We run hire fleets of 1/10 scale drift cars on indoor tracks, and steering servos are what our customers break most.
We want a low-profile digital steering servo of our own, for new cars and as a spare.

1. Quantity: 3,000 a year.
2. It fits the standard servo bay: body 41 x 20 mm, output shaft 10.8 mm from the body's middle. The mounting pattern is four 4.3 mm holes on 48.5 x 10 mm. The lead may leave low at the output end, where the bay is open.
3. At most 60 mm long over the mountings, and 38 mm from underside to shaft tip.
4. It takes our steering horns: 25-tooth, 5.9 mm servo spline with an M3 screw.
5. It runs from the receiver on 6.0 to 8.4 V, through the usual three-contact plug at 2.54 mm pitch. Pulses are 1000 to 2000 µs at 333 Hz, neutral 1520 µs, 3 to 5 V high.
6. At 8.4 V: 2.45 N m at stall and 667°/s without load.
7. It carries a 2.8 kg link pull on a 20 mm horn all the time.
8. Travel is 90° each way. Running to the end at full torque must do no damage.
9. Free play at the horn is at most 1°.
10. Cars hit barriers all day. Repeated stalls must not dent bearings, strip teeth or burn the motor.
11. Our track staff change worn gears with a small screwdriver, without soldering.
12. Indoor use, 5 to 35 °C, with carpet dust and no water.
13. At most 70 g.
14. This is a premium product: we pay for long life, but not for show.

The maker should be a general precision shop with machining, gear cutting, heat treatment, sheet metal, casting, moulding, printing and electronics assembly, and the usual catalogue suppliers.

# The design

## What the steering asks of the shaft

A 20 mm horn at 2.45 N m pulls 2.45 / 0.020 = 123 N. The continuous load is 2.8 kg x 9.81 x 0.020 = 0.55 N m. Crashes make the stall a regular load case.

Heights below count from the underside, and x runs from the body's middle toward the output.

## Motor and ratio in a 20 mm body

A coreless motor, Ø17 x 18, is about the largest that stands in a 20 mm body with metal round it. It gives 2.92 mN m/A. With the current limited to 5 A and a train efficiency of 0.73, the ratio needed is 2.45 / (5 x 0.00292 x 0.73) = 230.

| Choice | Taken | Alternative and why it loses |
|---|---|---|
| Gear stages | four | Three equal stages need 6.1:1 each. A 9-tooth last pinion of module 0.4 then needs a 55-tooth wheel, 22 mm across its pitch circle, in a 20 mm body |
| Motor | upright | Lying down, it needs a right-angle gear pair that must be set axially |
| Lower output bearing | inside the output gear | Below the gear, its 3.5 mm width lifts the shaft tip from 35.5 to 39.0 mm, past the 38 mm limit |
| Double gears | wheel pressed on pinion | In one piece, the hob has no run-out beside the wheel |
| Case | milled aluminium | Die casting needs three dies at 3,000 a year, and the seats and threads are still milled |

The stages are 21/8, 43/10, 44/10 and 42/9, together 232:1. The first three are module 0.3 and the last is 0.4, where the tooth force is highest. The motor turns 24,200 rpm at 7.4 V. At 8.4 V that is 27,500 / 232 = 118.5 rpm, or 711°/s before friction, against 667°/s wanted.

## Stacked gears under one lid

The wheels overlap in plan, so they are stacked. The output gear lies at z 17.9 to 23.2, gear 3's wheel at 23.6 to 25.4 and gear 2's at 25.7 to 27.0. Gear 1 stands the other way up, with its wheel low at the motor pinion.

Gear 3's pinion passes the motor can by only 0.2 mm. The motor housing is therefore scalloped on that side, open to the can.

The three double gears run greased on fixed Ø1.46 pins in Ø1.5 bores. The pins are knurled and pressed into the middle case, and the top cover holds their upper ends.

## Output shaft under a horn's pull

The last mesh works at 8.46 mm radius: 2450 / 8.46 = 290 N along the teeth, 310 N with their pressure angle. The bearing centres are 8.1 mm apart, and the link pulls 6.25 mm above the upper one.

- **Lower bearing, 6 x 13 x 3.5:** 310 x 7.2 / 8.1 = 276 N from the teeth and 123 x 6.25 / 8.1 = 95 N from the horn. That is 371 N at most between the end stops, against a 440 N static rating.
- **Upper bearing, also 6 x 13 x 3.5:** 122.5 x 14.35 / 8.1 = 217 N from the horn and 34 N from the teeth. That is 251 N at most, against 440 N. At continuous load it sees about 56 N. A 6 x 10 x 2.5 bearing would save 1 mm of height, but it would see 252 N against a rating of about 220 N.

A lug under the output gear runs in a track in the deck and meets its ends at 95°. At stall it presses with 2450 / 7.2 = 340 N on 1.0 x 1.6 mm, or 210 MPa. That is below the yield of 6061-T6, about 275 MPa. The lug's contact lies 11.05 mm below the upper bearing's centre, so at full torque the stop alone would put 340 x 11.05 / 8.1 = 464 N on the lower bearing, more than its 440 N. Past 90° the firmware therefore allows at most 2.5 A toward the stop, and none if the sensor fails. With the teeth's share, the lower bearing then sees at most (464 + 276) / 2 = 370 N.

## Materials and processes at 3,000 a year

| Piece | Material | Process and what it asks |
|---|---|---|
| Middle case, two covers | aluminium 6061-T6 | Milled in two set-ups, anodised; gear shaft seats are cut in one set-up |
| Wheels and pinions of gears 1 to 3 | steel 16MnCr5 | Turned, hobbed, case-hardened; wheel bores are broached to take the pinion's teeth |
| Output gear | steel 16MnCr5 | Turned, milled, spline shaped, hobbed, case-hardened, ground; undercuts at both ground shoulders |
| Motor pinion | steel 42CrMo4, pre-hardened | Turned and hobbed |
| Control board | FR4 | Etched, placed and reflowed |
| Insulating sheet | PET | Die-cut, self-adhesive |
| Grommet | NBR | Compression moulded |

Bought parts are the motor, potentiometer, bearings, O-ring, hardened stainless pins, screws, sensor connector and lead.

## Ears on the lid

The mounting ears belong to the top cover, which also seats the upper bearing. The horn's largest reaction thus passes from bearing to ears within one piece. The deck's rim locates the cover with 0.02 mm a side, and four M2 screws hold it with 3.1 mm of thread.

## Sensing, current and wires

A 5 kΩ potentiometer sits under the deck on the output axis. Its split blade springs in a slot in the output gear, so the sensor adds no play. Its 220° covers the 190° between the stops.

The board lies in the bottom cover, with the motor's tabs soldered straight into it. The tabs differ in diameter, so the board fits one way round only. At 5 A the winding makes 5² x 1.5 = 38 W. The firmware therefore cuts a lasting stall back to 1.1 A, which makes 1.8 W.

Three supply and signal cores leave through the grommet, which is trapped between the case halves. Three sensor wires plug into the board. No wire crosses a moving joint.

## Building it, and opening it at the track

1. Press the motor pinion onto its shaft, each double gear together and the lower bearing into the output gear. Screw the potentiometer under the deck.
2. Solder motor, lead and connector to the board on the bench, and plug in the sensor.
3. Insert this unit from below, drive the motor screws from above and press in the pins.
4. Stick the insulating sheet into the bottom cover and screw the cover on.
5. At neutral, set the output gear on the sensor blade. Add gears 3, 1 and 2, then the upper bearing and O-ring.
6. Screw on the top cover and calibrate.

For service, with the servo out of the car and the horn off, four screws free the top cover and all gears but the motor pinion lift off in reverse order. The assembly is laid out in this state, with the cover beside it. Only the cover holds the pins' upper ends and the upper bearing, so the servo must not be loaded while open.

The motor pinion is pressed onto a motor that is soldered to the board. Motor, pinion, board and lead are therefore stocked as one soldered unit. With the gears off, it comes out after four bottom screws, two motor screws and the sensor plug. A new board isn't calibrated to the sensor, so at its first start, with the covers on and the horn still off, its firmware finds neutral midway between the stops, at low current.

## Verdict on each need

| Need | Verdict |
|---|---|
| 1 Quantity | Met: no process here needs a larger run |
| 2 Bay and mounting | Met: 41 x 20 mm and the standard pattern. The grommet stands 3 mm out at the output end |
| 3 Size | Met: 54.5 mm over the ears, 35.5 mm high |
| 4 Horn | Met: 25 teeth, Ø5.9, M3 |
| 5 Supply and signal | Designed for these values; to be tested |
| 6 Torque and speed | 2.47 N m and 711°/s before speed losses by calculation; to be tested |
| 7 Continuous pull | Met by calculation: holding it takes 0.55 / (232 x 0.00292) = 0.81 A even without help from gear friction, against the motor's rated 1.1 A. Only steering against the pull takes more, 0.81 / 0.73 = 1.11 A; torque and temperature to be tested |
| 8 Travel and stop | 90° met. End stop met by calculation for a steady push: the firmware halves the current past 90°, and the lower bearing sees at most 370 N against 440 N. The drive is meant to brake from full speed in 3°, short of the stop; to be tested. A hit can still throw the lug against the stop, which has no buffer: that force must be worked out, then tested, and if it is too high the car's steering needs its own stops short of 95° |
| 9 Free play | About 0.7° estimated; to be tested |
| 10 Repeated stalls | Met for the bearings at stall torque by calculation: at most 371 N on the lower and 251 N on the upper, against 440 N each. Not met when a hit drives the horn back against 5 A: that takes about 2.47 / 0.73² = 4.6 N m, which puts about 700 N on the lower one and 475 N on the upper. A servo saver that gives way between 2.5 and 2.9 N m must therefore be agreed with the buyer. The motor is cut back to its rated 1.1 A, but its heat over repeated stalls is to be tested. The small pinions and the long pin depend on the sums named below and the repeated-stall test |
| 11 Gear change | Met for the output gear and gears 1 to 3: with the servo out and the horn off, four case screws and no soldering. Met for the motor pinion by changing its whole soldered unit, after six more screws and a plug |
| 12 Dust, 5 to 35 °C | O-ring at the shaft, grommet at the lead, close metal joints elsewhere; to be tested, as is running at both temperatures |
| 13 Mass | Not shown yet: 65 g declared, which is what the pieces add up to by estimate, leaves only 5 g; to be weighed with the finished board and lead |
| 14 Cost and life | Not costed. Gears and potentiometer still need an endurance test to show long life |

Weak spots still bear on need 10. The small pinions have only 0.5 mm of steel between bore and tooth root. I estimate 200 MPa there at continuous load and 900 MPa at stall. The long pin's bending at stall depends on how its pinion spreads the load, so it needs a sum for the worst spread and a test. Both points stay open, as cars hit barriers all day. The pinions' fatigue strength must be worked out too, and whatever falls short there or in the repeated-stall test must be made thicker. The output bearings are service parts, the lower one together with its gear.

The lead has only about 40 mm outside the case, so most cars will need an extension. Before release it must be lengthened to reach the receiver, by a measure to be asked of the buyer.

## What comes next

The repeated-stall test, the servo saver, the sums still open and the lead's length hold up the release. The test must run with the final firmware, as the end stop and the motor rely on its current limits.

design.py (build123d, millimetres) builds the pieces and their assembly, and ends with product, the parts list, where each made piece names the folder of its shop programs. Its other words: bodies: what moves as one, the first standing still; joins: how the copies of a body hold; joints: a tree, each at 0 in the pose drawn; lifts_off: kept on by its weight, or free to be pulled out; couples: gears, screws, belts and cables; cables: drawn only; order: each copy with the way it comes from, and how far; show: about six seconds of the product at work; beside: lies by the product; yearly: how many are made in a year; spec: the ratings, loads, sizes and flows of such a product; drives: what moves each axis; tools: tool points with their payload. Part 1 of 2:

FILE: design.py
"""Low-profile digital steering servo for 1/10 drift cars, with its top cover off."""

import math
from collections import namedtuple

from build123d import *


# Case. X runs toward the output; heights count from the underside.
CASE_L, CASE_W, CASE_H, CORNER_R = 41, 20, 29, 1.5  # standard servo bay
SEAM_Z, SHOULDER_Z, DECK_Z, HOUSING_Z = 4, 16.5, 17.5, 23.3
RIM_L, RIM_W, RIM_R = 39.4, 18.4, 1.3  # the deck's rim locates the top cover
RIM_PLAY, SPIGOT_PLAY = 0.02, 0.05  # a side, in the top and bottom covers; the three gear pins dowel the top cover too
RIM_LEAD_W, RIM_LEAD_H = 0.15, 0.25
SCREW_X, SCREW_Y = 18.3, 7.8
CORNERS = [(i * SCREW_X, j * SCREW_Y) for i, j in ((1, 1), (-1, 1), (-1, -1), (1, -1))]
CASE_THREAD, CASE_PITCH, CASE_CLEAR, CASE_THREAD_L = 2, 0.4, 2.2, 5.2
MOUTH_H = 0.3  # the deck's threads begin below a plain mouth
HEAD_D, HEAD_H, HEAD_ROOM_D, HEAD_ROOM_H = 3.4, 0.8, 3.6, 0.9
GROOVE_Z, GROOVE_PITCH, GROOVES, GROOVE_W, GROOVE_DEPTH = 7, 2.2, 4, 1.2, 0.35
EDGE_BREAK = 0.2

# Motor housing
MOTOR_X = -10.5
HOUSING_D, HOUSING_W, HOUSING_BLEND = 18.7, 17.9, 0.25
SCALLOP_R, SCALLOP_AT = 12, 7.4  # opens the window on the motor can; the inner one clears gear 3's pinion
MOTOR_D, MOTOR_L, MOTOR_Z = 17, 18, 22  # MOTOR_Z is its front face
MOTOR_BORE, MOTOR_PILOT_D = 17.1, 4
MOTOR_SHAFT_D, MOTOR_STUB_D = 1.5, 1  # the pinion is pressed up to the shaft's shoulder
MOTOR_SCREW_R, MOTOR_SCREW_ANGLE = 5.5, 52
SMALL_THREAD, SMALL_PITCH, SMALL_CLEAR, SMALL_SINK, MOTOR_SCREW_DOWN = 1.6, 0.35, 1.8, 3.3, 0.15
TAB_L, TAB_Y, TAB_FOOT_D, TAB_PLAY = 1.8, 5.5, 2, 0.2
TABS = [(TAB_Y, 1.2), (-TAB_Y, 0.8)]  # y and diameter: the plus tab is too thick for the minus tab's hole

# Inside of the middle case and bottom cover
BOARD_Z, BOARD_T, BOARD_GAP = 2.7, 0.8, 0.15
BOARD_TOP = BOARD_Z + BOARD_T
SPIGOT_Z = BOARD_TOP + 0.1  # room for the laminate's tolerance
POST_R, BAY_R = 2.1, 1.3
ROOM_X, ROOM_L, ROOM_W, ROOM_Z, ROOM_POST_R, ROOM_R = -1, 37.8, 17.2, 12, 2.6, 2.1
FLOOR_Z, LEDGE_W, SHEET_T = 1, 0.8, 0.15
LEDGE_X, LEDGE_RELIEF = 10, 0.3  # the ledge carries the board's lead end only; the motor's tabs set the height of the other end
LEDGE_END_X, BOARD_END_X = -15.5, -14  # the ledge's relief and the board end short of the corner posts
LEAD_Z, NOTCH_W, NOTCH_H = 4.4, 5, 2.6
GROMMET_SQUEEZE = 0.3  # the bottom cover squeezes the neck onto the lead
FLANGE_W, FLANGE_H, FLANGE_T, NOSE_L = 6.2, 3.6, 0.8, 2.2
WIRE_D, WIRE_PITCH = 1.2, 1.25

# Underside
RELIEF_R, RELIEF_H = 2.3, 1.5  # corner reliefs round the screws
FLUTES, FLUTE_PITCH, FLUTE_DEPTH = 5, 2, 0.4
FLUTE_W = 1.2

# Gears: module, teeth, profile shift, tip diameter
Gear = namedtuple("Gear", "module teeth shift tip")
PRESSURE_ANGLE, BACKLASH = 20, 0.01  # off each gear; with the pins' play the output has 0.7 degrees
MOTOR_PINION = Gear(0.3, 8, 0.5, 3.2)
WHEEL_1 = Gear(0.3, 21, -0.3, 6.7)
PINION = Gear(0.3, 10, 0.4, 3.78)  # on gears 1 and 2; both hardened pinions are topped to a land of 0.4 modules
WHEEL_2 = Gear(0.3, 43, 0.4, 13.7)
WHEEL_3 = Gear(0.3, 44, 0, 13.8)
LAST_PINION = Gear(0.4, 9, 0.45, 4.65)
OUTPUT_WHEEL = Gear(0.4, 42, -0.25, 17.4)
OUTPUT_X, GEAR_1_ANGLE = 10.8, 140
PIN_BORE, PIN_PLAY = 1.5, 0.04
PIN_D, SHORT_PIN_L, LONG_PIN_L = round(PIN_BORE - PIN_PLAY, 2), 6, 12
PIN_SINK_D, PIN_SINK_ANGLE = 1.8, 118  # lead-in of the pins' seats
KNURL_OVER = 0.05  # on the diameter: pins and motor shaft bite into drilled holes
SHORT_PIN_Z, LONG_PIN_Z = MOTOR_Z, 15.4  # the short pins stop on the motor's front plate, the long one on its seat's floor
PAD_D, PAD_H = 2.4, 0.2  # thrust pads under the gears
WHEEL_T, WHEEL_3_T = 1.3, 1.8
PINION_L, LAST_PINION_L, MOTOR_PINION_L = 3.5, 7.7, 1.9
# Each pinion's end is turned down, and its teeth are pressed into notches in the wheel's bore.
Hub = namedtuple("Hub", "pinion stub bore")
SMALL_HUB, LARGE_HUB = Hub(PINION, 3.4, 2.95), Hub(LAST_PINION, 4.3, 3.6)
HUB_PRESS, LEAD_IN = 0.015, 0.15  # the notches carry the torque; the press only keeps the wheel on
HUB_RING = 0.1  # each wheel's bore is countersunk this much wider than the pinion's end
GEAR_Z, GEAR_3_Z, MOTOR_PINION_Z = HOUSING_Z + PAD_H, DECK_Z + PAD_H, 23.2

# Output gear; heights count from its underside
OUTPUT_Z, OUTPUT_T, OUTPUT_H = 17.9, 5.3, 17.6
HUB_D, HUB_H, HUB_FILLET = 6.5, 8.1, 0.4
NECK_D, NECK_W = 5.2, 1.4
SPLINE_D, SPLINE_ROOT_D, SPLINE_TEETH, SPLINE_CHAMFER = 5.9, 5.3, 25, 0.5  # standard 25T servo spline, V serration
SPLINE_TIP_W, SPLINE_ROOT_W = 0.1, 0.06  # lands; tooth and gap are both 0.35 at mid depth
HORN_THREAD, HORN_PITCH, HORN_THREAD_L, HORN_DRILL_L, HORN_SINK = 3, 0.5, 6, 7.5, 3.5  # standard M3 horn screw
Bearing = namedtuple("Bearing", "bore outside width balls")
UPPER_BEARING = LOWER_BEARING = Bearing(6, 13, 3.5, 8)  # a 6x10x2.5 at the top would dent at stall
# Both inner rings slide on by hand, so no fitting force passes through the balls.
JOURNAL_D, BOSS_D, SEAT_D = UPPER_BEARING.bore - 0.008, LOWER_BEARING.bore - 0.01, LOWER_BEARING.outside - 0.005
SHAFT_END_PLAY = 0.2  # between the bearings with the top cover on
UNDERCUT_W, UNDERCUT_DEPTH = 0.5, 0.15  # at both ground shoulders
RING_RELIEF_D, RING_RELIEF_H = 11.4, 0.3  # clears the lower bearing's inner ring and cage
BOSS_FOOT_D, SENSOR_HOLE_D = 7.2, 2.2
SLOT_L, SLOT_W, SLOT_TOP = 3.6, 1.5, 5.8  # drives the sensor
STOP_R, STOP_W, STOP_OUT, STOP_ANGLE = 7.2, 1, 2, 12  # a solid lug under the rim, with ends that fit the track's
TRAVEL, OVERRUN = 90, 5  # the drive brakes from full speed in 3 degrees, short of the track's ends
TRACK_W, TRACK_DEPTH = 1.6, 1.8
O_RING_BORE, O_RING_CORD = 5, 1.2

# Potentiometer
POT_D, POT_H, POT_EAR_T, POT_SCREW_Y = 9.5, 4, 1.2, 6.6
POT_PILOT_D, POT_PILOT_H, POT_SEAT_H, POT_SHAFT_D = 5, 1.5, 1.8, 2
BLADE_W, BLADE_SLIT, BLADE_SLIT_L = SLOT_W + 0.04, 0.3, 4.5  # the split blade springs in the output gear's slot, without play
POT_THREAD_L, POT_DRILL_L = 2.35, 2.9
POT_LUG_X, POT_LUG_Z, POT_LUG_PITCH = 5.6, -2, 1.6

# Top cover; heights as when it is on
EAR_L, EAR_T, EAR_R = 54.5, 2.5, 2
EAR_HOLES_X, EAR_HOLES_Y, EAR_HOLE_D, EAR_SLOT_W = 48.5, 10, 4.3, 2.8  # standard servo mounting pattern
WELL_L, WELL_W, WELL_POST_R, WELL_R = 39.4, 18.2, 1.45, 2.1
SKIRT_Z = SHOULDER_Z + 0.1  # the screws draw the corner posts onto the deck; the skirt stays clear
END_PLAY, COVER_PAD_H, PIN_SEAT_Z, COVER_LEAD_IN = 0.15, 0.3, 28.2, 0.3
LOW_CEILING_Z = GEAR_3_Z + LAST_PINION_L + END_PLAY + COVER_PAD_H
HIGH_CEILING_Z = GEAR_Z + PINION_L + END_PLAY + COVER_PAD_H
GEAR_2_POCKET_D, GEAR_1_POCKET_D = 14.1, 8.8
CROWN_D, CROWN_Z, SEAL_BORE, SEAL_Z, LIP_BORE = 16, 31.4, 7.2, 30.9, 6.2  # the bore squeezes the O-ring 15 %
SEAT_RELIEF_H = 0.15  # clears the upper bearing's inner ring and leaves the O-ring its lead-in
BOTTOM_SCREW_L, TOP_SCREW_L, SMALL_SCREW_L = 6, 14, 3
COVER_BESIDE = Location((-45, 36, -SKIRT_Z)) * Rot(0, 0, 50)  # taken off, with its screws standing in it

# Board pads and lead
LEAD_PAD_X, LEAD_PAD_PITCH, LEAD_HOLE_D = 15.2, 2, 0.9
SOCKET_AT, SOCKET_L, SOCKET_W, SOCKET_H, SOCKET_PITCH = (13.5, -5.7), 4.6, 2, 1.75, 0.8  # JST SUR, 3 poles, top entry
SOCKET_WALL, SOCKET_GRIP, SENSOR_PLUG_H, SENSOR_WIRE_D = 0.35, 0.02, 2, 0.4
PLUG_L, PLUG_W, PLUG_H, PLUG_PITCH = 14, 7.9, 2.6, 2.54  # universal servo plug
PLUG_X, PLUG_Y = 8, 17  # the lead is short

UP = (Align.CENTER, Align.CENTER, Align.MIN)
DOWN = (Align.CENTER, Align.CENTER, Align.MAX)


def polar(r, angle, about=(0, 0)):
    return about[0] + r * math.cos(math.radians(angle)), about[1] + r * math.sin(math.radians(angle))


def direction(a, b):
    return math.degrees(math.atan2(b[1] - a[1], b[0] - a[0]))


def involute(angle):
    return math.tan(angle) - angle


def centre_distance(a, b):
    """Of two profile-shifted gears."""
    rack = working = math.radians(PRESSURE_ANGLE)
    goal = involute(rack) + 2 * math.tan(rack) * (a.shift + b.shift) / (a.teeth + b.teeth)
    for _ in range(5):
        working -= (involute(working) - goal) / math.tan(working) ** 2
    return a.module * (a.teeth + b.teeth) / 2 * math.cos(rack) / math.cos(working)


def between(a, to_a, b, to_b):
    """The point at these distances from a and b, to the right of the line from a to b."""
    span = math.dist(a, b)
    corner = math.degrees(math.acos((to_a**2 + span**2 - to_b**2) / (2 * to_a * span)))
    return polar(to_a, direction(a, b) - corner, a)


def meshed(wheel, at, turned, pinion, pinion_at):
    """The angle at which a pinion's teeth lie in the gaps of its wheel."""
    line = direction(at, pinion_at)
    return (line + 180 + (180 - (turned - line) * wheel.teeth) / pinion.teeth) % (360 / pinion.teeth)


MOTOR_AT, OUTPUT_AT = (MOTOR_X, 0), (OUTPUT_X, 0)
GEAR_1_AT = polar(centre_distance(MOTOR_PINION, WHEEL_1), GEAR_1_ANGLE, MOTOR_AT)
GEAR_3_AT = polar(centre_distance(LAST_PINION, OUTPUT_WHEEL), 180, OUTPUT_AT)
GEAR_2_AT = between(GEAR_1_AT, centre_distance(PINION, WHEEL_2), GEAR_3_AT, centre_distance(PINION, WHEEL_3))
GEAR_3_TURN = meshed(OUTPUT_WHEEL, OUTPUT_AT, 0, LAST_PINION, GEAR_3_AT)
GEAR_2_TURN = meshed(WHEEL_3, GEAR_3_AT, GEAR_3_TURN, PINION, GEAR_2_AT)
GEAR_1_TURN = meshed(WHEEL_2, GEAR_2_AT, GEAR_2_TURN, PINION, GEAR_1_AT)
MOTOR_TURN = meshed(WHEEL_1, GEAR_1_AT, GEAR_1_TURN, MOTOR_PINION, MOTOR_AT)
MOTOR_SCREWS = [polar(MOTOR_SCREW_R, MOTOR_SCREW_ANGLE + turn, MOTOR_AT) for turn in (0, 180)]
POT_SCREWS = [(OUTPUT_X, side * POT_SCREW_Y) for side in (1, -1)]
EAR_HOLES = [(i * EAR_HOLES_X / 2, j * EAR_HOLES_Y / 2) for i, j in ((1, 1), (-1, 1), (-1, -1), (1, -1))]
NECK_Z = HUB_H + UPPER_BEARING.width
SPLINE_Z = NECK_Z + NECK_W
BOSS_Z = OUTPUT_Z + LOWER_BEARING.width
SEAT_Z = OUTPUT_Z + NECK_Z + SHAFT_END_PLAY  # floor of the upper bearing's seat
TRACK_ANGLE = TRAVEL + OVERRUN + STOP_ANGLE
GROMMET_X = ROOM_L / 2 - FLANGE_T


def level(z):
    return Plane.XY.offset(z)


def on_axis(at, z, turned=0, flipped=False):
    return Location((*at, z)) * Rot(0, 0, turned) * Rot(180 * flipped, 0, 0)


def root_diameter(gear):
    return gear.module * (gear.teeth - 2.5 + 2 * gear.shift)


def flank(gear, tip, root, backlash):
    """Radius and half tooth angle at points up an involute flank."""
    rack, pitch = math.radians(PRESSURE_ANGLE), gear.module * gear.teeth / 2
    base = pitch * math.cos(rack)
    at_base = (gear.module * (math.pi / 2 + 2 * gear.shift * math.tan(rack)) - backlash) / (2 * pitch) + involute(rack)
    foot = max(base, root / 2)
    radii = [foot + (tip / 2 - foot) * share for share in (0, 0.15, 0.4, 0.7, 1)]
    return [(r, math.degrees(at_base - involute(math.acos(base / r)))) for r in radii]


def teeth(gear, tip=None, root=None, backlash=BACKLASH):
    """The outline of a spur gear with a tooth on +X."""
    tip, root, step = tip or gear.tip, root or root_diameter(gear), 360 / gear.teeth
    side = flank(gear, tip, root, backlash)
    (foot_r, foot), (tip_r, land) = side[0], side[-1]
    with BuildSketch() as outline:
        with BuildLine():
            for middle in (k * step for k in range(gear.teeth)):
                for way in (-1, 1):
                    Spline([polar(r, middle + way * half) for r, half in side])
                    if foot_r > root / 2:
                        Line(polar(root / 2, middle + way * foot), polar(foot_r, middle + way * foot))
                CenterArc((0, 0), tip_r, middle - land, 2 * land)
                CenterArc((0, 0), root / 2, middle + foot, step - 2 * foot)
        make_face()
    return outline.sketch


def serration():
    """The corners of the spline's outline, with a tooth on +X."""
    step = 360 / SPLINE_TEETH
    tip, root = math.degrees(SPLINE_TIP_W / SPLINE_D), step / 2 - math.degrees(SPLINE_ROOT_W / SPLINE_ROOT_D)
    tooth = [(SPLINE_ROOT_D, -root), (SPLINE_D, -tip), (SPLINE_D, tip), (SPLINE_ROOT_D, root)]
    return [polar(d / 2, k * step + angle) for k in range(SPLINE_TEETH) for d, angle in tooth]


def case_outline(inset=0):
    with BuildSketch() as outline:
        RectangleRounded(CASE_L - 2 * inset, CASE_W - 2 * inset, CORNER_R - inset)
    return outline.sketch


def rim_outline(play=0):
    with BuildSketch() as outline:
        RectangleRounded(RIM_L + 2 * play, RIM_W + 2 * play, RIM_R + play)
    return outline.sketch


def relief_outline():
    """The four corners, each rounded about its screw."""
    side = 4 * RELIEF_R
    with BuildSketch() as outline:
        with GridLocations(2 * (SCREW_X - RELIEF_R) + side, 2 * (SCREW_Y - RELIEF_R) + side, 2, 2):
            RectangleRounded(side, side, RELIEF_R)
    return outline.sketch


def bay(length, width, post_r, corner_r):
    """A pocket's outline that leaves a round post at each corner screw."""
    x, y, screw, reach = length / 2, width / 2, CORNERS[0], post_r + corner_r
    at_end = (x - corner_r, SCREW_Y - math.sqrt(reach**2 - (x - corner_r - SCREW_X) ** 2))
    at_side = (SCREW_X - math.sqrt(reach**2 - (y - corner_r - SCREW_Y) ** 2), y - corner_r)
    onto, off = (polar(post_r, direction(screw, centre), screw) for centre in (at_end, at_side))
    with BuildSketch() as outline:
        with BuildLine():
            Line((x, 0), (x, at_end[1]))
            RadiusArc((x, at_end[1]), onto, -corner_r)
            RadiusArc(onto, off, post_r)
            RadiusArc(off, (at_side[0], y), -corner_r)
            Polyline((at_side[0], y), (0, y), (0, 0), (x, 0))
        make_face()
        mirror(about=Plane.YZ)
        mirror(about=Plane.XZ)
    return outline.sketch


def spigot_outline(out=0):
    return bay(RIM_L + 2 * out, RIM_W + 2 * out, POST_R - out, BAY_R)


def ledge_relief_outline():
    with BuildSketch() as outline:
        with Locations((LEDGE_END_X, 0)):
            RectangleRounded(LEDGE_X - LEDGE_END_X, RIM_W + 2 * SPIGOT_PLAY, BAY_R, align=(Align.MIN, Align.CENTER))
    return outline.sketch


def room_outline():
    with BuildSketch() as outline:
        add(bay(ROOM_L, ROOM_W, ROOM_POST_R, ROOM_R))
        split(bisect_by=Plane.YZ.offset(ROOM_X))
        fillet(outline.vertices().group_by(Axis.X)[0], ROOM_R)
    return outline.sketch


def housing_outline(d=HOUSING_D):
    with BuildSketch() as outline:
        with Locations(MOTOR_AT):
            Circle(d / 2)
            Rectangle(d + 1, HOUSING_W, mode=Mode.INTERSECT)
            with PolarLocations(SCALLOP_AT + SCALLOP_R, 2):
                Circle(SCALLOP_R, mode=Mode.SUBTRACT)
    return outline.sketch


def track_outline(at, angle):
    """The stop track, or as much of it as the lug fills."""
    with BuildSketch() as outline:
        SlotArc(Edge.make_circle(STOP_R, Plane((*at, 0)), -angle, angle), TRACK_W)
    return outline.sketch


def ear_outline():
    with BuildSketch() as outline:
        RectangleRounded(EAR_L, CASE_W, EAR_R)
        with Locations(EAR_HOLES):
            Circle(EAR_HOLE_D / 2, mode=Mode.SUBTRACT)
        with GridLocations(EAR_L, EAR_HOLES_Y, 2, 2):
            Rectangle(EAR_L - EAR_HOLES_X, EAR_SLOT_W, mode=Mode.SUBTRACT)
    return outline.sketch


def well_outline():
    return bay(WELL_L, WELL_W, WELL_POST_R, WELL_R)


def gear_pocket_outline():
    with BuildSketch() as outline:
        with Locations(GEAR_2_AT):
            Circle(GEAR_2_POCKET_D / 2)
        with Locations(GEAR_1_AT):
            Circle(GEAR_1_POCKET_D / 2)
    return outline.sketch


def board_outline():
    with BuildSketch() as outline:
        add(spigot_outline(-BOARD_GAP))
        split(bisect_by=Plane.YZ.offset(BOARD_END_X))
        fillet(outline.vertices().group_by(Axis.X)[0], BAY_R)
        with Locations((GROMMET_X - BOARD_GAP, 0)):  # room for the grommet's flange
            RectangleRounded(5, FLANGE_W + 0.6, 0.5, align=(Align.MIN, Align.CENTER), mode=Mode.SUBTRACT)
    return outline.sketch


def sheet_outline():
    return spigot_outline(-LEDGE_W - BOARD_GAP)


def motor_housing():
    """Its round sides are blended into the deck."""
    foot_d = HOUSING_D + 2 * HOUSING_BLEND
    with BuildPart() as housing:
        extrude(level(DECK_Z) * housing_outline(foot_d), HOUSING_BLEND)
        with Locations((*MOTOR_AT, DECK_Z + HOUSING_BLEND)):
            Torus(foot_d / 2, HOUSING_BLEND, mode=Mode.SUBTRACT)
        extrude(level(DECK_Z + HOUSING_BLEND) * housing_outline(), HOUSING_Z - DECK_Z - HOUSING_BLEND)
        chamfer(housing.edges().group_by(Axis.Z)[-1], LEAD_IN)
    return housing.part


def make_middle_case():
    with BuildPart() as case:
        extrude(level(SEAM_Z) * case_outline(), SHOULDER_Z - SEAM_Z)
        # Cooling grooves
        with BuildSketch([level(GROOVE_Z + k * GROOVE_PITCH) for k in range(GROOVES)]):
            add(case_outline())
            add(case_outline(GROOVE_DEPTH), mode=Mode.SUBTRACT)
        extrude(amount=GROOVE_W / 2, both=True, mode=Mode.SUBTRACT)
        # Deck and motor housing
        extrude(level(SHOULDER_Z) * rim_outline(), DECK_Z - SHOULDER_Z)
        deck = case.faces().sort_by(Axis.Z)[-1]
        chamfer(deck.edges(), RIM_LEAD_W, RIM_LEAD_H, reference=deck)
        add(motor_housing())
        with Locations((*GEAR_1_AT, HOUSING_Z), (*GEAR_2_AT, HOUSING_Z), (*GEAR_3_AT, DECK_Z)):
            Cylinder(PAD_D / 2, PAD_H, align=UP)
        # Lower bearing's boss and stop track
        with Locations((*OUTPUT_AT, DECK_Z)):
            Cylinder(BOSS_FOOT_D / 2, OUTPUT_Z - DECK_Z, align=UP)
            Cylinder(BOSS_D / 2, BOSS_Z - DECK_Z, align=UP)
        chamfer(case.edges().filter_by_position(Axis.Z, BOSS_Z - 0.01, BOSS_Z + 0.01).filter_by(GeomType.CIRCLE), EDGE_BREAK)
        extrude(level(DECK_Z) * track_outline(OUTPUT_AT, TRACK_ANGLE), -TRACK_DEPTH, mode=Mode.SUBTRACT)
        # Spigot that shuts the board in, electronics room, motor bore and lead notch
        extrude(level(SPIGOT_Z) * spigot_outline(), SEAM_Z - SPIGOT_Z)
        extrude(room_outline(), ROOM_Z, mode=Mode.SUBTRACT)
        with Locations(MOTOR_AT):
            Cylinder(MOTOR_BORE / 2, MOTOR_Z, align=UP, mode=Mode.SUBTRACT)
            Hole(MOTOR_PILOT_D / 2)
        with Locations((CASE_L / 2, 0, LEAD_Z)):
            Box(5, NOTCH_W, NOTCH_H, mode=Mode.SUBTRACT)
        # Sensor seat
        with Locations((*OUTPUT_AT, ROOM_Z)):
            Hole(SENSOR_HOLE_D / 2)
            Cylinder(POT_PILOT_D / 2, POT_SEAT_H, align=UP, mode=Mode.SUBTRACT)
        with Locations([(x, y, ROOM_Z) for x, y in POT_SCREWS]):
            Cylinder((SMALL_THREAD - SMALL_PITCH) / 2, POT_DRILL_L, align=UP, mode=Mode.SUBTRACT)
            Cylinder(SMALL_THREAD / 2, POT_THREAD_L, align=UP, mode=Mode.SUBTRACT)
        # Pin seats and screw holes
        for at, top, floor in ((GEAR_1_AT, GEAR_Z, SHORT_PIN_Z), (GEAR_2_AT, GEAR_Z, SHORT_PIN_Z), (GEAR_3_AT, GEAR_3_Z, LONG_PIN_Z)):
            with Locations((*at, top)):
                CounterSinkHole(PIN_BORE / 2, PIN_SINK_D / 2, top - floor, PIN_SINK_ANGLE)
        with Locations([(x, y, HOUSING_Z) for x, y in MOTOR_SCREWS]):
            CounterSinkHole(SMALL_CLEAR / 2, SMALL_SINK / 2, HOUSING_Z - MOTOR_Z, 90)
        with Locations(CORNERS):
            Hole((CASE_THREAD - CASE_PITCH) / 2)
            with Locations((0, 0, SEAM_Z), (0, 0, DECK_Z - CASE_THREAD_L)):
                Cylinder(CASE_THREAD / 2, CASE_THREAD_L, align=UP, mode=Mode.SUBTRACT)
            with Locations((0, 0, DECK_Z)):
                Cylinder(CASE_CLEAR / 2, MOUTH_H, align=DOWN, mode=Mode.SUBTRACT)
    return case.part


def make_bottom_cover():
    with BuildPart() as cover:
        extrude(case_outline(), SEAM_Z)
        extrude(relief_outline(), RELIEF_H, mode=Mode.SUBTRACT)
        with GridLocations(0, FLUTE_PITCH, 1, FLUTES):
            Box(CASE_L, FLUTE_W, FLUTE_DEPTH, align=UP, mode=Mode.SUBTRACT)
        # Board ledge, room under the board, lead notch and screw holes
        extrude(level(BOARD_Z) * spigot_outline(SPIGOT_PLAY), SEAM_Z, mode=Mode.SUBTRACT)
        extrude(level(BOARD_Z - LEDGE_RELIEF) * ledge_relief_outline(), SEAM_Z, mode=Mode.SUBTRACT)
        extrude(level(FLOOR_Z) * spigot_outline(-LEDGE_W), SEAM_Z, mode=Mode.SUBTRACT)
        with Locations((CASE_L / 2, 0, LEAD_Z)):
            Box(5, NOTCH_W, NOTCH_H, mode=Mode.SUBTRACT)
        with Locations([Location((x, y, RELIEF_H), (180, 0, 0)) for x, y in CORNERS]):
            CounterBoreHole(CASE_CLEAR / 2, HEAD_ROOM_D / 2, HEAD_ROOM_H)
    return cover.part


def make_top_cover():
    with BuildPart() as cover:
        extrude(level(SKIRT_Z) * case_outline(), CASE_H - SKIRT_Z)
        chamfer(cover.edges().group_by(Axis.Z)[-1], EDGE_BREAK)
        extrude(level(CASE_H) * relief_outline(), -HEAD_ROOM_H, mode=Mode.SUBTRACT)
        extrude(level(SKIRT_Z) * ear_outline(), EAR_T)
        with Locations((*OUTPUT_AT, CASE_H)):
            Cylinder(CROWN_D / 2, CROWN_Z - CASE_H, align=UP)
        chamfer(cover.edges().group_by(Axis.Z)[-1], EDGE_BREAK)
        # Recess for the deck's rim, gear well and the pocket for gears 1 and 2
        extrude(rim_outline(RIM_PLAY), DECK_Z, mode=Mode.SUBTRACT)
        chamfer(cover.faces().sort_by(Axis.Z)[0].inner_wires()[0].edges(), EDGE_BREAK)
        extrude(well_outline(), LOW_CEILING_Z, mode=Mode.SUBTRACT)
        extrude(gear_pocket_outline(), HIGH_CEILING_Z, mode=Mode.SUBTRACT)
        # Thrust pads with the pins' seats
        for at, ceiling in ((GEAR_1_AT, HIGH_CEILING_Z), (GEAR_2_AT, HIGH_CEILING_Z), (GEAR_3_AT, LOW_CEILING_Z)):
            with Locations(on_axis(at, ceiling - COVER_PAD_H, flipped=True)):
                Cylinder(PAD_D / 2, COVER_PAD_H, align=DOWN)
                Cylinder(PIN_BORE / 2, PIN_SEAT_Z - ceiling + COVER_PAD_H, align=DOWN, mode=Mode.SUBTRACT)
                Cone(PIN_BORE / 2, PIN_BORE / 2 + LEAD_IN, LEAD_IN, align=DOWN, mode=Mode.SUBTRACT)
        # Upper bearing's seat, O-ring bore and lip
        for d, mouth, floor in ((UPPER_BEARING.outside, LOW_CEILING_Z, SEAT_Z), (SEAL_BORE, SEAT_Z, SEAL_Z)):
            with Locations(on_axis(OUTPUT_AT, mouth, flipped=True)):
                Cylinder(d / 2, floor - mouth, align=DOWN, mode=Mode.SUBTRACT)
                Cone(d / 2, d / 2 + COVER_LEAD_IN, COVER_LEAD_IN, align=DOWN, mode=Mode.SUBTRACT)
        with Locations(on_axis(OUTPUT_AT, SEAT_Z, flipped=True)):
            Cylinder(RING_RELIEF_D / 2, SEAT_RELIEF_H, align=DOWN, mode=Mode.SUBTRACT)
        with Locations(OUTPUT_AT):
            Hole(LIP_BORE / 2)
        with Locations(CORNERS):
            Hole(CASE_CLEAR / 2)
    return cover.part


def hub_outline(hub):
    """A wheel's bore, notched for the pinion's teeth."""
    return teeth(hub.pinion, hub.stub - HUB_PRESS, hub.bore, backlash=0)


def wheel(gear, thickness, hub):
    with BuildPart() as part:
        extrude(teeth(gear), thickness)
        extrude(hub_outline(hub), thickness, mode=Mode.SUBTRACT)
        with Locations((0, 0, thickness)):
            CounterSinkHole(PIN_BORE / 2, (hub.stub + HUB_RING) / 2, thickness, 90)
    return part.part


def pinion(hub, length, stub_length):
    """The turned-down end is on top."""
    gear, shoulder = hub.pinion, length - stub_length
    with BuildPart() as part:
        with BuildSketch(Plane.XZ):
            Polygon((PIN_BORE / 2, 0), (gear.tip, 0), (gear.tip, shoulder), (hub.stub / 2, shoulder), (hub.stub / 2, length - LEAD_IN),
                    (hub.stub / 2 - LEAD_IN, length), (PIN_BORE / 2, length), align=None)
        revolve()
        extrude(teeth(gear), length, mode=Mode.INTERSECT)
    return part.part


def make_first_wheel():
    return wheel(WHEEL_1, WHEEL_T, SMALL_HUB)


def make_second_wheel():
    return wheel(WHEEL_2, WHEEL_T, SMALL_HUB)


def make_third_wheel():
    return wheel(WHEEL_3, WHEEL_3_T, LARGE_HUB)


def make_pinion():
    return pinion(SMALL_HUB, PINION_L, WHEEL_T)


def make_last_pinion():
    return pinion(LARGE_HUB, LAST_PINION_L, WHEEL_3_T)


def make_motor_pinion():
    with BuildPart() as part:
        extrude(teeth(MOTOR_PINION), MOTOR_PINION_L)
        Hole(MOTOR_STUB_D / 2)
    return part.part


def horn_spline():
    r, length = SPLINE_D / 2, OUTPUT_H - SPLINE_Z
    with BuildPart() as spline:
        with BuildSketch():
            Polygon(*serration(), align=None)
        extrude(amount=length)
        Cone(r - EDGE_BREAK, r - EDGE_BREAK + length, length, align=UP, mode=Mode.INTERSECT)
        Cone(r - SPLINE_CHAMFER + length, r - SPLINE_CHAMFER, length, align=UP, mode=Mode.INTERSECT)
    return spline.part


def undercut(d):
    """A groove in a face of this diameter, from z = 0."""
    with BuildPart() as groove:
        Cylinder(d / 2 + UNDERCUT_DEPTH, UNDERCUT_W, align=UP)
        Hole(d / 2 - UNDERCUT_DEPTH)
    return groove.part


def make_output_gear():
    top_r = OUTPUT_WHEEL.tip / 2 - EDGE_BREAK
    with BuildPart() as gear:
        extrude(teeth(OUTPUT_WHEEL), OUTPUT_T)
        Cone(top_r + OUTPUT_T, top_r, OUTPUT_T, align=UP, mode=Mode.INTERSECT)
        Cylinder(HUB_D / 2, HUB_H, align=UP)
        fillet(gear.faces().filter_by(Plane.XY).sort_by(Axis.Z)[1].inner_wires()[0].edges(), HUB_FILLET)
        Cylinder(JOURNAL_D / 2, NECK_Z, align=UP)
        chamfer(gear.edges().group_by(Axis.Z)[-1], LEAD_IN)
        with Locations((0, 0, HUB_H)):
            add(undercut(JOURNAL_D), mode=Mode.SUBTRACT)
        Cylinder(NECK_D / 2, SPLINE_Z, align=UP)
        with Locations((0, 0, SPLINE_Z)):
            add(horn_spline())
        with Locations((0, 0, OUTPUT_H)):
            Hole((HORN_THREAD - HORN_PITCH) / 2, HORN_DRILL_L)
            CounterSinkHole(HORN_THREAD / 2, HORN_SINK / 2, HORN_THREAD_L, 90)
        # Lower bearing's seat, sensor slot and stop lug
        Cylinder(SEAT_D / 2, LOWER_BEARING.width, align=UP, mode=Mode.SUBTRACT)
        chamfer(gear.faces().sort_by(Axis.Z)[0].inner_wires()[0].edges(), STOP_R - (STOP_W + SEAT_D) / 2)
        with Locations((0, 0, LOWER_BEARING.width - UNDERCUT_W)):
            add(undercut(SEAT_D), mode=Mode.SUBTRACT)
        Cylinder(RING_RELIEF_D / 2, LOWER_BEARING.width + RING_RELIEF_H, align=UP, mode=Mode.SUBTRACT)
        with BuildSketch():
            SlotOverall(SLOT_L, SLOT_W)
        extrude(amount=SLOT_TOP, mode=Mode.SUBTRACT)
        with BuildSketch():
            Circle(STOP_R + STOP_W / 2)
            Circle(STOP_R - STOP_W / 2, mode=Mode.SUBTRACT)
            add(track_outline((0, 0), STOP_ANGLE), mode=Mode.INTERSECT)
        extrude(amount=STOP_OUT, dir=(0, 0, -1))
    return gear.part


def make_board():
    with BuildPart() as board:
        extrude(board_outline(), BOARD_T)
        for y, d in TABS:
            with Locations((MOTOR_X, y)):
                Hole((d + TAB_PLAY) / 2)
        with Locations((LEAD_PAD_X, 0)):
            with GridLocations(0, LEAD_PAD_PITCH, 1, 3):
                Hole(LEAD_HOLE_D / 2)
    return board.part


def make_insulating_sheet():
    with BuildPart() as sheet:
        extrude(sheet_outline(), SHEET_T)
    return sheet.part


def lead_way():
    with BuildSketch(Plane.YZ) as outline:
        SlotOverall(2 * WIRE_PITCH + WIRE_D, WIRE_D)
    return outline.sketch


def make_grommet():
    """Along X from the inner flange; its neck lies in the notches of both case halves."""
    collar = CASE_L / 2 - GROMMET_X
    with BuildPart() as grommet:
        with BuildSketch(Plane.YZ, Plane.YZ.offset(collar)):
            RectangleRounded(FLANGE_W, FLANGE_H, 0.5)
        extrude(amount=FLANGE_T)
        with BuildSketch(Plane.YZ):
            Rectangle(NOTCH_W, NOTCH_H + GROMMET_SQUEEZE)
        extrude(amount=collar)
        with BuildSketch(Plane.YZ.offset(collar + FLANGE_T)):
            RectangleRounded(NOTCH_W + 0.6, NOTCH_H + 0.4, 1.2)
        extrude(amount=NOSE_L, taper=5)
        extrude(lead_way(), collar + FLANGE_T + NOSE_L, mode=Mode.SUBTRACT)
    return grommet.part


# Bought parts


def knurl(d, length):
    """A straight knurl for a hole of this diameter, from z = 0; plain at its crests, like a thread."""
    with BuildPart() as band:
        Cylinder((d + KNURL_OVER) / 2, length, align=UP)
    return band.part


def make_motor_stator():
    """Coreless motor: can, end cap and fixed inner magnet. Its front face is at z = 0."""
    r, bore = MOTOR_D / 2, MOTOR_SHAFT_D / 2 + 0.01
    with BuildPart() as stator:
        with BuildSketch(Plane.XZ):
            Polygon((bore, 1), (MOTOR_PILOT_D / 2 - 0.01, 1), (MOTOR_PILOT_D / 2 - 0.01, 0), (r, 0), (r, -MOTOR_L), (bore, -MOTOR_L),
                    (bore, -15.5), (7.7, -15.5), (7.7, -2.6), (6.5, -2.6), (6.5, -13), (bore, -13), align=None)
        revolve()
        fillet(stator.edges().filter_by(GeomType.CIRCLE).group_by(SortBy.RADIUS)[-1], 0.4)
        with PolarLocations(MOTOR_SCREW_R, 2, MOTOR_SCREW_ANGLE):
            Hole(SMALL_THREAD / 2, 2.4)
        for y, d in TABS:  # the board seats on their feet
            with Locations((0, y, -MOTOR_L)):
                Cylinder(TAB_FOOT_D / 2, MOTOR_Z - MOTOR_L - BOARD_TOP, align=DOWN)
                Cylinder(d / 2, TAB_L, align=DOWN)
    return stator.part


def make_motor_rotor():
    """Shaft, commutator and self-supporting copper basket."""
    r, stub, shoulder = MOTOR_SHAFT_D / 2, MOTOR_STUB_D / 2, MOTOR_PINION_Z - MOTOR_Z
    top = shoulder + MOTOR_PINION_L
    with BuildPart() as rotor:
        with BuildSketch(Plane.XZ):
            Polygon((0, top), (stub - 0.1, top), (stub, top - 0.1), (stub, shoulder), (r, shoulder), (r, -13.1), (1.5, -13.1), (1.5, -13.4),
                    (6.8, -13.4), (6.8, -3), (7.4, -3), (7.4, -14.2), (1.5, -14.2), (1.5, -15.4), (r, -15.4), (r, -17.8), (0, -17.8), align=None)
        revolve()
        with Locations((0, 0, shoulder)):
            add(knurl(MOTOR_STUB_D, MOTOR_PINION_L - LEAD_IN))
    return rotor.part


def make_potentiometer():
    """Its mounting face is at z = 0."""
    with BuildPart() as pot:
        Cylinder(POT_D / 2, POT_H, align=DOWN)
        with BuildSketch():
            SlotCenterToCenter(2 * POT_SCREW_Y, 3.2, rotation=90)
        extrude(amount=-POT_EAR_T)
        Cylinder(POT_PILOT_D / 2 - 0.02, POT_PILOT_H, align=UP)
        with Locations((POT_LUG_X, 0, POT_LUG_Z)):
            with GridLocations(0, POT_LUG_PITCH, 1, 3):
                Box(2, 0.8, 0.3, align=(Align.MAX, Align.CENTER, Align.CENTER))
        with Locations((0, 0, POT_PILOT_H)):
            Hole(POT_SHAFT_D / 2 + 0.01, POT_H)
        with GridLocations(0, 2 * POT_SCREW_Y, 1, 2):
            Hole(SMALL_CLEAR / 2)
    return pot.part


def make_sensor_shaft():
    flats, top = BOSS_Z + 0.2 - ROOM_Z, OUTPUT_Z + SLOT_TOP - 0.3 - ROOM_Z
    with BuildPart() as shaft:
        with Locations((0, 0, top)):
            Cylinder(POT_SHAFT_D / 2, top + POT_H - POT_PILOT_H, align=DOWN)
        chamfer(shaft.edges().group_by(Axis.Z)[-1], 0.4)
        with Locations((0, 0, flats)):
            with GridLocations(0, BLADE_W + 1, 1, 2):
                Box(POT_SHAFT_D, 1, top, align=UP, mode=Mode.SUBTRACT)
        with Locations((0, 0, top)):
            Box(POT_SHAFT_D, BLADE_SLIT, BLADE_SLIT_L, align=DOWN, mode=Mode.SUBTRACT)
    return shaft.part


def ball_circle(size):
    """Radius of an open bearing's ball circle, and of its balls."""
    return (size.bore + size.outside) / 4, 0.15 * (size.outside - size.bore)


def inner_ring(size):
    """With the balls and their cage."""
    circle, ball = ball_circle(size)
    with BuildPart() as ring:
        Cylinder(circle - 0.8 * ball, size.width, align=UP)
        Hole(size.bore / 2)
        chamfer(ring.edges().filter_by(GeomType.CIRCLE).group_by(SortBy.RADIUS)[0], LEAD_IN)
        with BuildSketch(level(size.width / 2)):
            Circle(circle + 0.4 * ball)
            Circle(circle - 0.4 * ball, mode=Mode.SUBTRACT)
        extrude(amount=1.3 * ball)
        with Locations((0, 0, size.width / 2)):
            with PolarLocations(circle, size.balls, 10):
                Sphere(ball, rotation=(0, 0, 90))
    return ring.part


def outer_ring(size):
    circle, ball = ball_circle(size)
    with BuildPart() as ring:
        Cylinder(size.outside / 2, size.width, align=UP)
        chamfer(ring.edges().filter_by(GeomType.CIRCLE), LEAD_IN)
        Hole(circle + 0.8 * ball)
        with Locations((0, 0, size.width / 2)):
            Torus(circle, ball + 0.01, mode=Mode.SUBTRACT)
    return ring.part


def make_o_ring():
    with BuildPart() as ring:
        Torus((NECK_D + O_RING_CORD) / 2, O_RING_CORD / 2)
    return ring.part


def gear_pin(length, seat):
    with BuildPart() as pin:
        Cylinder(PIN_D / 2, length, align=UP)
        chamfer(pin.edges().filter_by(GeomType.CIRCLE), LEAD_IN)
        with Locations((0, 0, 0.2)):
            add(knurl(PIN_BORE, seat - 0.3))
    return pin.part


def cross_recess(d):
    """Below z = 0, in the head of a screw of this thread."""
    with BuildPart() as recess:
        Cone(0.2 * d, 0.55 * d, 0.45 * d, align=DOWN)
        with BuildSketch():
            Rectangle(2 * d, 0.25 * d)
            Rectangle(0.25 * d, 2 * d)
        extrude(amount=-d, mode=Mode.INTERSECT)
    return recess.part


def make_motor_screw():
    head = SMALL_SINK - 2 * MOTOR_SCREW_DOWN
    with BuildPart() as screw:
        Cylinder(SMALL_THREAD / 2, SMALL_SCREW_L, align=DOWN)
        chamfer(screw.edges().group_by(Axis.Z)[0], SMALL_THREAD / 8)
        Cone(SMALL_THREAD / 2, head / 2, (head - SMALL_THREAD) / 2, align=DOWN)
        add(cross_recess(SMALL_THREAD), mode=Mode.SUBTRACT)
    return screw.part


def pan_screw(d, length, head_d, head_h):
    with BuildPart() as screw:
        Cylinder(head_d / 2, head_h, align=UP)
        fillet(screw.edges().group_by(Axis.Z)[-1], head_h / 2)
        Cylinder(d / 2, length, align=DOWN)
        chamfer(screw.edges().group_by(Axis.Z)[0], d / 8)
        with Locations((0, 0, head_h)):
            add(cross_recess(d), mode=Mode.SUBTRACT)
    return screw.part


def make_plug():
    """The wires enter at x = 0; two bevelled edges key it."""
    with BuildPart() as plug:
        Box(PLUG_L, PLUG_W, PLUG_H, align=(Align.MAX, Align.CENTER, Align.MIN))
        chamfer(plug.edges().filter_by(Axis.X).group_by(Axis.Z)[-1], 0.6)
        with Locations((-PLUG_L, 0, PLUG_H / 2)):
            with GridLocations(0, PLUG_PITCH, 1, 3):
                Box(12, 1, 1, mode=Mode.SUBTRACT)
    return plug.part


def socket_mouth(grip=0):
    """Two bevelled corners key the sensor's plug."""
    with BuildSketch() as outline:
        Rectangle(SOCKET_W - 2 * SOCKET_WALL + grip, SOCKET_L - 2 * SOCKET_WALL + grip)
        chamfer(outline.vertices().group_by(Axis.X)[0], SOCKET_WALL)
    return outline.sketch


def make_sensor_socket():
    with BuildPart() as socket:
        Box(SOCKET_W, SOCKET_L, SOCKET_H, align=UP)
        extrude(level(SOCKET_WALL) * socket_mouth(), SOCKET_H, mode=Mode.SUBTRACT)
    return socket.part


def make_sensor_plug():
    with BuildPart() as plug:
        extrude(socket_mouth(SOCKET_GRIP), SENSOR_PLUG_H)
        chamfer(plug.edges().group_by(Axis.Z)[0], LEAD_IN)
    return plug.part

if __name__ == "__main__":
    small_pinion, short_pin = make_pinion(), gear_pin(SHORT_PIN_L, GEAR_Z - SHORT_PIN_Z)
    motor_screw, sensor_screw = make_motor_screw(), pan_screw(SMALL_THREAD, SMALL_SCREW_L, 3.2, 1.3)
    bottom_screw, top_screw = (pan_screw(CASE_THREAD, length, HEAD_D, HEAD_H) for length in (BOTTOM_SCREW_L, TOP_SCREW_L))
    assembly = Compound(children=[
        Location() * make_middle_case(),  # Middle case-1
        Location() * make_bottom_cover(),  # Bottom cover-1
        *[on_axis(at, RELIEF_H + HEAD_ROOM_H, flipped=True) * bottom_screw for at in CORNERS],  # Bottom screw
        Location((0, 0, FLOOR_Z)) * make_insulating_sheet(),  # Insulating sheet-1
        Location((0, 0, BOARD_Z)) * make_board(),  # Control board-1
        on_axis(SOCKET_AT, BOARD_TOP) * make_sensor_socket(),  # Sensor socket-1
        on_axis(SOCKET_AT, BOARD_TOP + SOCKET_WALL) * make_sensor_plug(),  # Sensor plug-1
        Location((GROMMET_X, 0, LEAD_Z)) * make_grommet(),  # Grommet-1
        Location((PLUG_X, PLUG_Y, 0)) * make_plug(),  # Plug-1
        on_axis(MOTOR_AT, MOTOR_Z) * make_motor_stator(),  # Motor stator-1
        on_axis(MOTOR_AT, MOTOR_Z) * make_motor_rotor(),  # Motor rotor-1
        *[on_axis(at, HOUSING_Z - MOTOR_SCREW_DOWN, 15) * motor_screw for at in MOTOR_SCREWS],  # Motor screw
        on_axis(MOTOR_AT, MOTOR_PINION_Z, MOTOR_TURN) * make_motor_pinion(),  # Motor pinion-1
        on_axis(OUTPUT_AT, ROOM_Z) * make_potentiometer(),  # Potentiometer-1
        on_axis(OUTPUT_AT, ROOM_Z) * make_sensor_shaft(),  # Sensor shaft-1
        *[on_axis(at, ROOM_Z - POT_EAR_T, flipped=True) * sensor_screw for at in POT_SCREWS],  # Sensor screw
        *[on_axis(at, SHORT_PIN_Z) * short_pin for at in (GEAR_1_AT, GEAR_2_AT)],  # Short pin
        on_axis(GEAR_3_AT, LONG_PIN_Z) * gear_pin(LONG_PIN_L, GEAR_3_Z - LONG_PIN_Z),  # Long pin-1
        on_axis(GEAR_1_AT, GEAR_Z, GEAR_1_TURN) * make_first_wheel(),  # First wheel-1
        on_axis(GEAR_1_AT, GEAR_Z + PINION_L, GEAR_1_TURN, flipped=True) * small_pinion,  # Pinion-1
        on_axis(GEAR_2_AT, GEAR_Z + PINION_L - WHEEL_T, GEAR_2_TURN) * make_second_wheel(),  # Second wheel-1
        on_axis(GEAR_2_AT, GEAR_Z, GEAR_2_TURN) * small_pinion,  # Pinion-2
        on_axis(GEAR_3_AT, GEAR_3_Z + LAST_PINION_L - WHEEL_3_T, GEAR_3_TURN) * make_third_wheel(),  # Third wheel-1
        on_axis(GEAR_3_AT, GEAR_3_Z, GEAR_3_TURN) * make_last_pinion(),  # Last pinion-1
        on_axis(OUTPUT_AT, OUTPUT_Z) * make_output_gear(),  # Output gear-1
        on_axis(OUTPUT_AT, OUTPUT_Z) * inner_ring(LOWER_BEARING),  # Lower bearing inner ring-1
        on_axis(OUTPUT_AT, OUTPUT_Z) * outer_ring(LOWER_BEARING),  # Lower bearing outer ring-1
        on_axis(OUTPUT_AT, OUTPUT_Z + HUB_H) * inner_ring(UPPER_BEARING),  # Upper bearing inner ring-1
        on_axis(OUTPUT_AT, OUTPUT_Z + HUB_H) * outer_ring(UPPER_BEARING),  # Upper bearing outer ring-1
        on_axis(OUTPUT_AT, OUTPUT_Z + NECK_Z + NECK_W / 2) * make_o_ring(),  # O-ring-1
        COVER_BESIDE * make_top_cover(),  # Top cover-1
        *[COVER_BESIDE * on_axis(at, SKIRT_Z + TOP_SCREW_L) * top_screw for at in CORNERS],  # Top screw
    ])


def copies(name, count):
    return [f"{name}-{k + 1}" for k in range(count)]


def male_thread(d, pitch, head, length):
    return [{"male": True, "d": d, "pitch": pitch, "from": [0, 0, -head], "to": [0, 0, -length]}]


def lead_core(k, colour):
    """From its pad through the grommet and round the case to the plug."""
    y, mouth, loop = k * WIRE_PITCH, CASE_L / 2 + FLANGE_T + NOSE_L, 5 - k * WIRE_PITCH
    return {"d": WIRE_D, "finish": f"{colour} plastic", "through": [
        ["case", [LEAD_PAD_X, k * LEAD_PAD_PITCH, BOARD_TOP + WIRE_D / 2], [1, 0, 0]],
        ["case", [GROMMET_X, y, LEAD_Z], [1, 0, 0]],
        ["case", [mouth, y, LEAD_Z], [1, 0, 0]],
        ["case", [mouth + loop, 5, LEAD_Z - 0.5], [0, 1, -0.15]],
        ["case", [mouth + loop, PLUG_Y - 5, LEAD_Z - 2], [0, 1, -0.2]],
        ["case", [mouth, PLUG_Y - y, PLUG_H / 2], [-1, 0, 0]],
        ["case", [PLUG_X, PLUG_Y - k * PLUG_PITCH, PLUG_H / 2], [-1, 0, 0]]]}


def sensor_wire(k, colour):
    """From its lug under the sensor and round to the plug: 31 to 39 long, so that it is plugged in with the board outside the case."""
    y, back, lug, low, turn_x = k * POT_LUG_PITCH, SOCKET_AT[1] - k * SOCKET_PITCH, ROOM_Z + POT_LUG_Z, 7.3, 4.5
    bend, loop, plug = (lug - low) / 2, (y - back) / 2, BOARD_TOP + SOCKET_WALL + SENSOR_PLUG_H
    return {"d": SENSOR_WIRE_D, "finish": f"{colour} plastic", "through": [
        ["case", [OUTPUT_X + POT_LUG_X, y, lug], [1, 0, 0]],
        ["case", [OUTPUT_X + POT_LUG_X + bend, y, low + bend], [0, 0, -1]],
        ["case", [OUTPUT_X + POT_LUG_X, y, low], [-1, 0, 0]],
        ["case", [turn_x, y, low], [-1, 0, 0]],
        ["case", [turn_x - loop, y - loop, low], [0, -1, 0]],
        ["case", [turn_x, back, low], [1, 0, 0]],
        ["case", [SOCKET_AT[0] - (low - plug), back, low], [1, 0, 0]],
        ["case", [SOCKET_AT[0], back, plug], [0, 0, -1]]]}


CASE_ALLOY = {"material": "aluminium 6061-T6", "finish": "#101010 anodised"}
GEAR_STEEL = {"material": "case-hardening steel 16MnCr5", "finish": "steel"}
PIN_STEEL = {"material": "stainless steel 420", "finish": "steel"}
MOTOR = "coreless DC motor 1718, 7.4 V 1.1 A rated, 24200 rpm, 1.5 ohm, stall 14.4 mNm, knurled shaft end, keyed tabs"
SENSOR = "servo potentiometer 5k, conductive plastic, 220 degrees, split flatted shaft"
LOWER_NAME, UPPER_NAME = (f"{place} open ball bearing 618/6, 6x13x3.5, static rating 440 N" for place in ("lower", "upper"))
STALL_TORQUE, HORN_R, HORN_Z = 2.45, 20, 34  # N m at 8.4 V; where the link pulls on a usual steering horn
FROM_ABOVE, FROM_BELOW = {"from": [0, 0, 1], "travel": 25}, {"from": [0, 0, -1], "travel": 25}

product = {
    "name": "Low-profile drift steering servo",
    "yearly": 3000,
    "pieces": {
        "Middle case": {"folder": "middle_case", **CASE_ALLOY},
        "Bottom cover": {"folder": "bottom_cover", **CASE_ALLOY},
        "Top cover": {"folder": "top_cover", **CASE_ALLOY},
        "Motor pinion": {"folder": "motor_pinion", "material": "alloy steel 42CrMo4", "finish": "steel"},  # as sold, 30 HRC
        "First wheel": {"folder": "first_wheel", **GEAR_STEEL},
        "Second wheel": {"folder": "second_wheel", **GEAR_STEEL},
        "Third wheel": {"folder": "third_wheel", **GEAR_STEEL},
        "Pinion": {"folder": "pinion", **GEAR_STEEL},
        "Last pinion": {"folder": "last_pinion", **GEAR_STEEL},
        "Output gear": {"folder": "output_gear", **GEAR_STEEL},
        "Control board": {"folder": "control_board", "material": "FR4", "finish": "green"},
        "Insulating sheet": {"folder": "insulating_sheet", "material": "PET", "finish": "white plastic"},
        "Grommet": {"folder": "grommet", "material": "rubber NBR", "finish": "black rubber"},
        "Motor stator": {"bought": MOTOR, "material": "steel", "finish": "nickel", "grams": 16, "threads": [
            {"male": False, "d": SMALL_THREAD, "pitch": SMALL_PITCH, "from": [x - MOTOR_X, y, 0], "to": [x - MOTOR_X, y, -2.4]} for x, y in MOTOR_SCREWS]},
        "Motor rotor": {"bought": MOTOR, "material": "steel", "finish": "copper", "grams": 1.3},
        "Potentiometer": {"bought": SENSOR, "material": "PA6-GF30", "finish": "black plastic", "grams": 0.7},
        "Sensor shaft": {"bought": SENSOR, "material": "brass", "finish": "brass", "grams": 0.3},
        "Sensor socket": {"bought": "board socket JST BM03B-SURS-TF, 3 poles", "material": "PA6-GF30", "finish": "white plastic", "grams": 0.03},
        "Sensor plug": {"bought": "keyed plug JST 03SUR-32S, on the sensor's lead", "material": "PA6-GF30", "finish": "white plastic", "grams": 0.02},
        "Lower bearing inner ring": {"bought": LOWER_NAME, "material": "bearing steel 100Cr6", "finish": "steel", "grams": 0.9},
        "Lower bearing outer ring": {"bought": LOWER_NAME, "material": "bearing steel 100Cr6", "finish": "steel", "grams": 1},
        "Upper bearing inner ring": {"bought": UPPER_NAME, "material": "bearing steel 100Cr6", "finish": "steel", "grams": 0.9},
        "Upper bearing outer ring": {"bought": UPPER_NAME, "material": "bearing steel 100Cr6", "finish": "steel", "grams": 1},
        "O-ring": {"bought": f"ORING {O_RING_BORE}x{O_RING_CORD}", "material": "rubber NBR", "finish": "black rubber"},
        "Short pin": {"bought": f"hardened gear axle {PIN_D}x{SHORT_PIN_L}, one end knurled", **PIN_STEEL},
        "Long pin": {"bought": f"hardened gear axle {PIN_D}x{LONG_PIN_L}, one end knurled", **PIN_STEEL},
        "Motor screw": {"bought": "countersunk cross-head screw ISO 7046 M1.6x3", "material": "steel", "finish": "nickel",
                        "threads": male_thread(SMALL_THREAD, SMALL_PITCH, 0.7, SMALL_SCREW_L)},
        "Bottom screw": {"bought": "low pan-head precision screw, cross recess, M2x6", "material": "steel", "finish": "blackened steel",
                         "threads": male_thread(CASE_THREAD, CASE_PITCH, 0, BOTTOM_SCREW_L)},
        "Top screw": {"bought": "low pan-head precision screw, cross recess, M2x14", "material": "steel", "finish": "blackened steel",
                      "threads": male_thread(CASE_THREAD, CASE_PITCH, 0, TOP_SCREW_L)},
        "Sensor screw": {"bought": "ISO7045 M1.6x3"},
        "Plug": {"bought": "supply and signal lead, 3 x 22 AWG, with 3-pin servo plug, 8.4 V 3 A, 5 A peak", "material": "PA6", "finish": "black plastic", "grams": 0.6},
    },
    "bodies": {
        "case": ["Middle case-1"],  # with the upper bearing's outer ring, which only the top cover keeps from turning
        "output": ["Output gear-1", "Sensor shaft-1", "Lower bearing outer ring-1", "Upper bearing inner ring-1", "O-ring-1"],
        "gear 3": ["Third wheel-1", "Last pinion-1"],
        "gear 2": ["Second wheel-1", "Pinion-2"],
        "gear 1": ["First wheel-1", "Pinion-1"],
        "rotor": ["Motor rotor-1", "Motor pinion-1"],
    },
    "joins": [
        ["Motor pinion-1", "Motor rotor-1", "press"],
        ["Pinion-1", "First wheel-1", "press"],
        ["Pinion-2", "Second wheel-1", "press"],
        ["Last pinion-1", "Third wheel-1", "press"],
        ["Lower bearing outer ring-1", "Output gear-1", "press"],  # by its own face, off the servo
        ["Lower bearing inner ring-1", "Middle case-1", "rests"],
        ["Upper bearing inner ring-1", "Output gear-1", "rests"],  # under the O-ring and, in use, the top cover
        *[[pin, "Middle case-1", "press"] for pin in ("Short pin-1", "Short pin-2", "Long pin-1")],
        ["Motor stator-1", "Control board-1", "solder"],
        ["Sensor socket-1", "Control board-1", "solder"],
        ["Sensor plug-1", "Sensor socket-1", "press"],
        ["Insulating sheet-1", "Bottom cover-1", "glue"],  # self-adhesive film
    ],
    "joints": [
        {"name": "output", "type": "hinge", "on": "case", "moves": "output", "at": [*OUTPUT_AT, OUTPUT_Z], "axis": [0, 0, 1], "range": [-TRAVEL, TRAVEL]},
        {"name": "gear 3", "type": "hinge", "on": "case", "moves": "gear 3", "at": [*GEAR_3_AT, GEAR_3_Z], "axis": [0, 0, 1]},
        {"name": "gear 2", "type": "hinge", "on": "case", "moves": "gear 2", "at": [*GEAR_2_AT, GEAR_Z], "axis": [0, 0, 1],
         "lifts_off": True},  # only while the top cover is off; then gear 1 comes off, and gear 3 after O-ring and upper bearing
        {"name": "gear 1", "type": "hinge", "on": "case", "moves": "gear 1", "at": [*GEAR_1_AT, GEAR_Z], "axis": [0, 0, 1]},
        {"name": "rotor", "type": "hinge", "on": "case", "moves": "rotor", "at": [*MOTOR_AT, MOTOR_Z], "axis": [0, 0, 1]},
    ],
    "couples": [  # 232:1 in all
        {"follows": "gear 3", "drive": "output", "ratio": -OUTPUT_WHEEL.teeth / LAST_PINION.teeth, "between": ["Last pinion-1", "Output gear-1"]},
        {"follows": "gear 2", "drive": "gear 3", "ratio": -WHEEL_3.teeth / PINION.teeth, "between": ["Pinion-2", "Third wheel-1"]},
        {"follows": "gear 1", "drive": "gear 2", "ratio": -WHEEL_2.teeth / PINION.teeth, "between": ["Pinion-1", "Second wheel-1"]},
        {"follows": "rotor", "drive": "gear 1", "ratio": -WHEEL_1.teeth / MOTOR_PINION.teeth, "between": ["Motor pinion-1", "First wheel-1"]},
    ],
    # At 8.4 V: peak is the stall torque (5 A x 2.92 mNm/A x 232 x 0.73), rated is at the motor's 1.1 A, speed is without load.
    "drives": [{"joint": "output", "by": ["Motor stator-1", "Motor rotor-1"], "rated": 0.55, "peak": STALL_TORQUE, "speed": 667, "brake": False}],
    # The link's pull at the tip of a horn, at rated torque; at stall it is 12.5 kg (25 kg cm).
    "tools": [{"on": "Output gear-1", "at": [OUTPUT_X + HORN_R, 0, HORN_Z], "payload_kg": 2.8}],
    # Supply rail, 6.0 to 8.4 V, limited to 5 A: from the receiver by the red and black cores to the H-bridge and its two push-pull
    # gate drivers on the control board; the bridge's outputs are soldered straight to the motor's two tabs.
    # 3.3 V rail, 20 mA: from the regulator on the board to the microcontroller, the shunt's amplifier and, by the red and black sensor
    # wires, to the potentiometer.
    # Inputs: the pulse (3 to 5 V) by the white core, the wiper by the white sensor wire, the motor's current from the shunt's amplifier.
    # The microcontroller's comparator ends each pulse at 5 A; the firmware sums the measured heat and cuts a stall back to 1.1 A.
    # Past 90 degrees it allows at most 2.5 A toward the stop, and none if the sensor fails.
    # There is no brake, fan or stop button; the bridge is off without supply or pulses.
    "cables": [
        *[lead_core(k, colour) for k, colour in zip((-1, 0, 1), ("black", "red", "white"))],
        *[sensor_wire(k, colour) for k, colour in zip((-1, 0, 1), ("black", "white", "red"))],
    ],
    "beside": ["Top cover-1", *copies("Top screw", 4)],  # taken off; in use they hold the pins' upper ends and the upper bearing
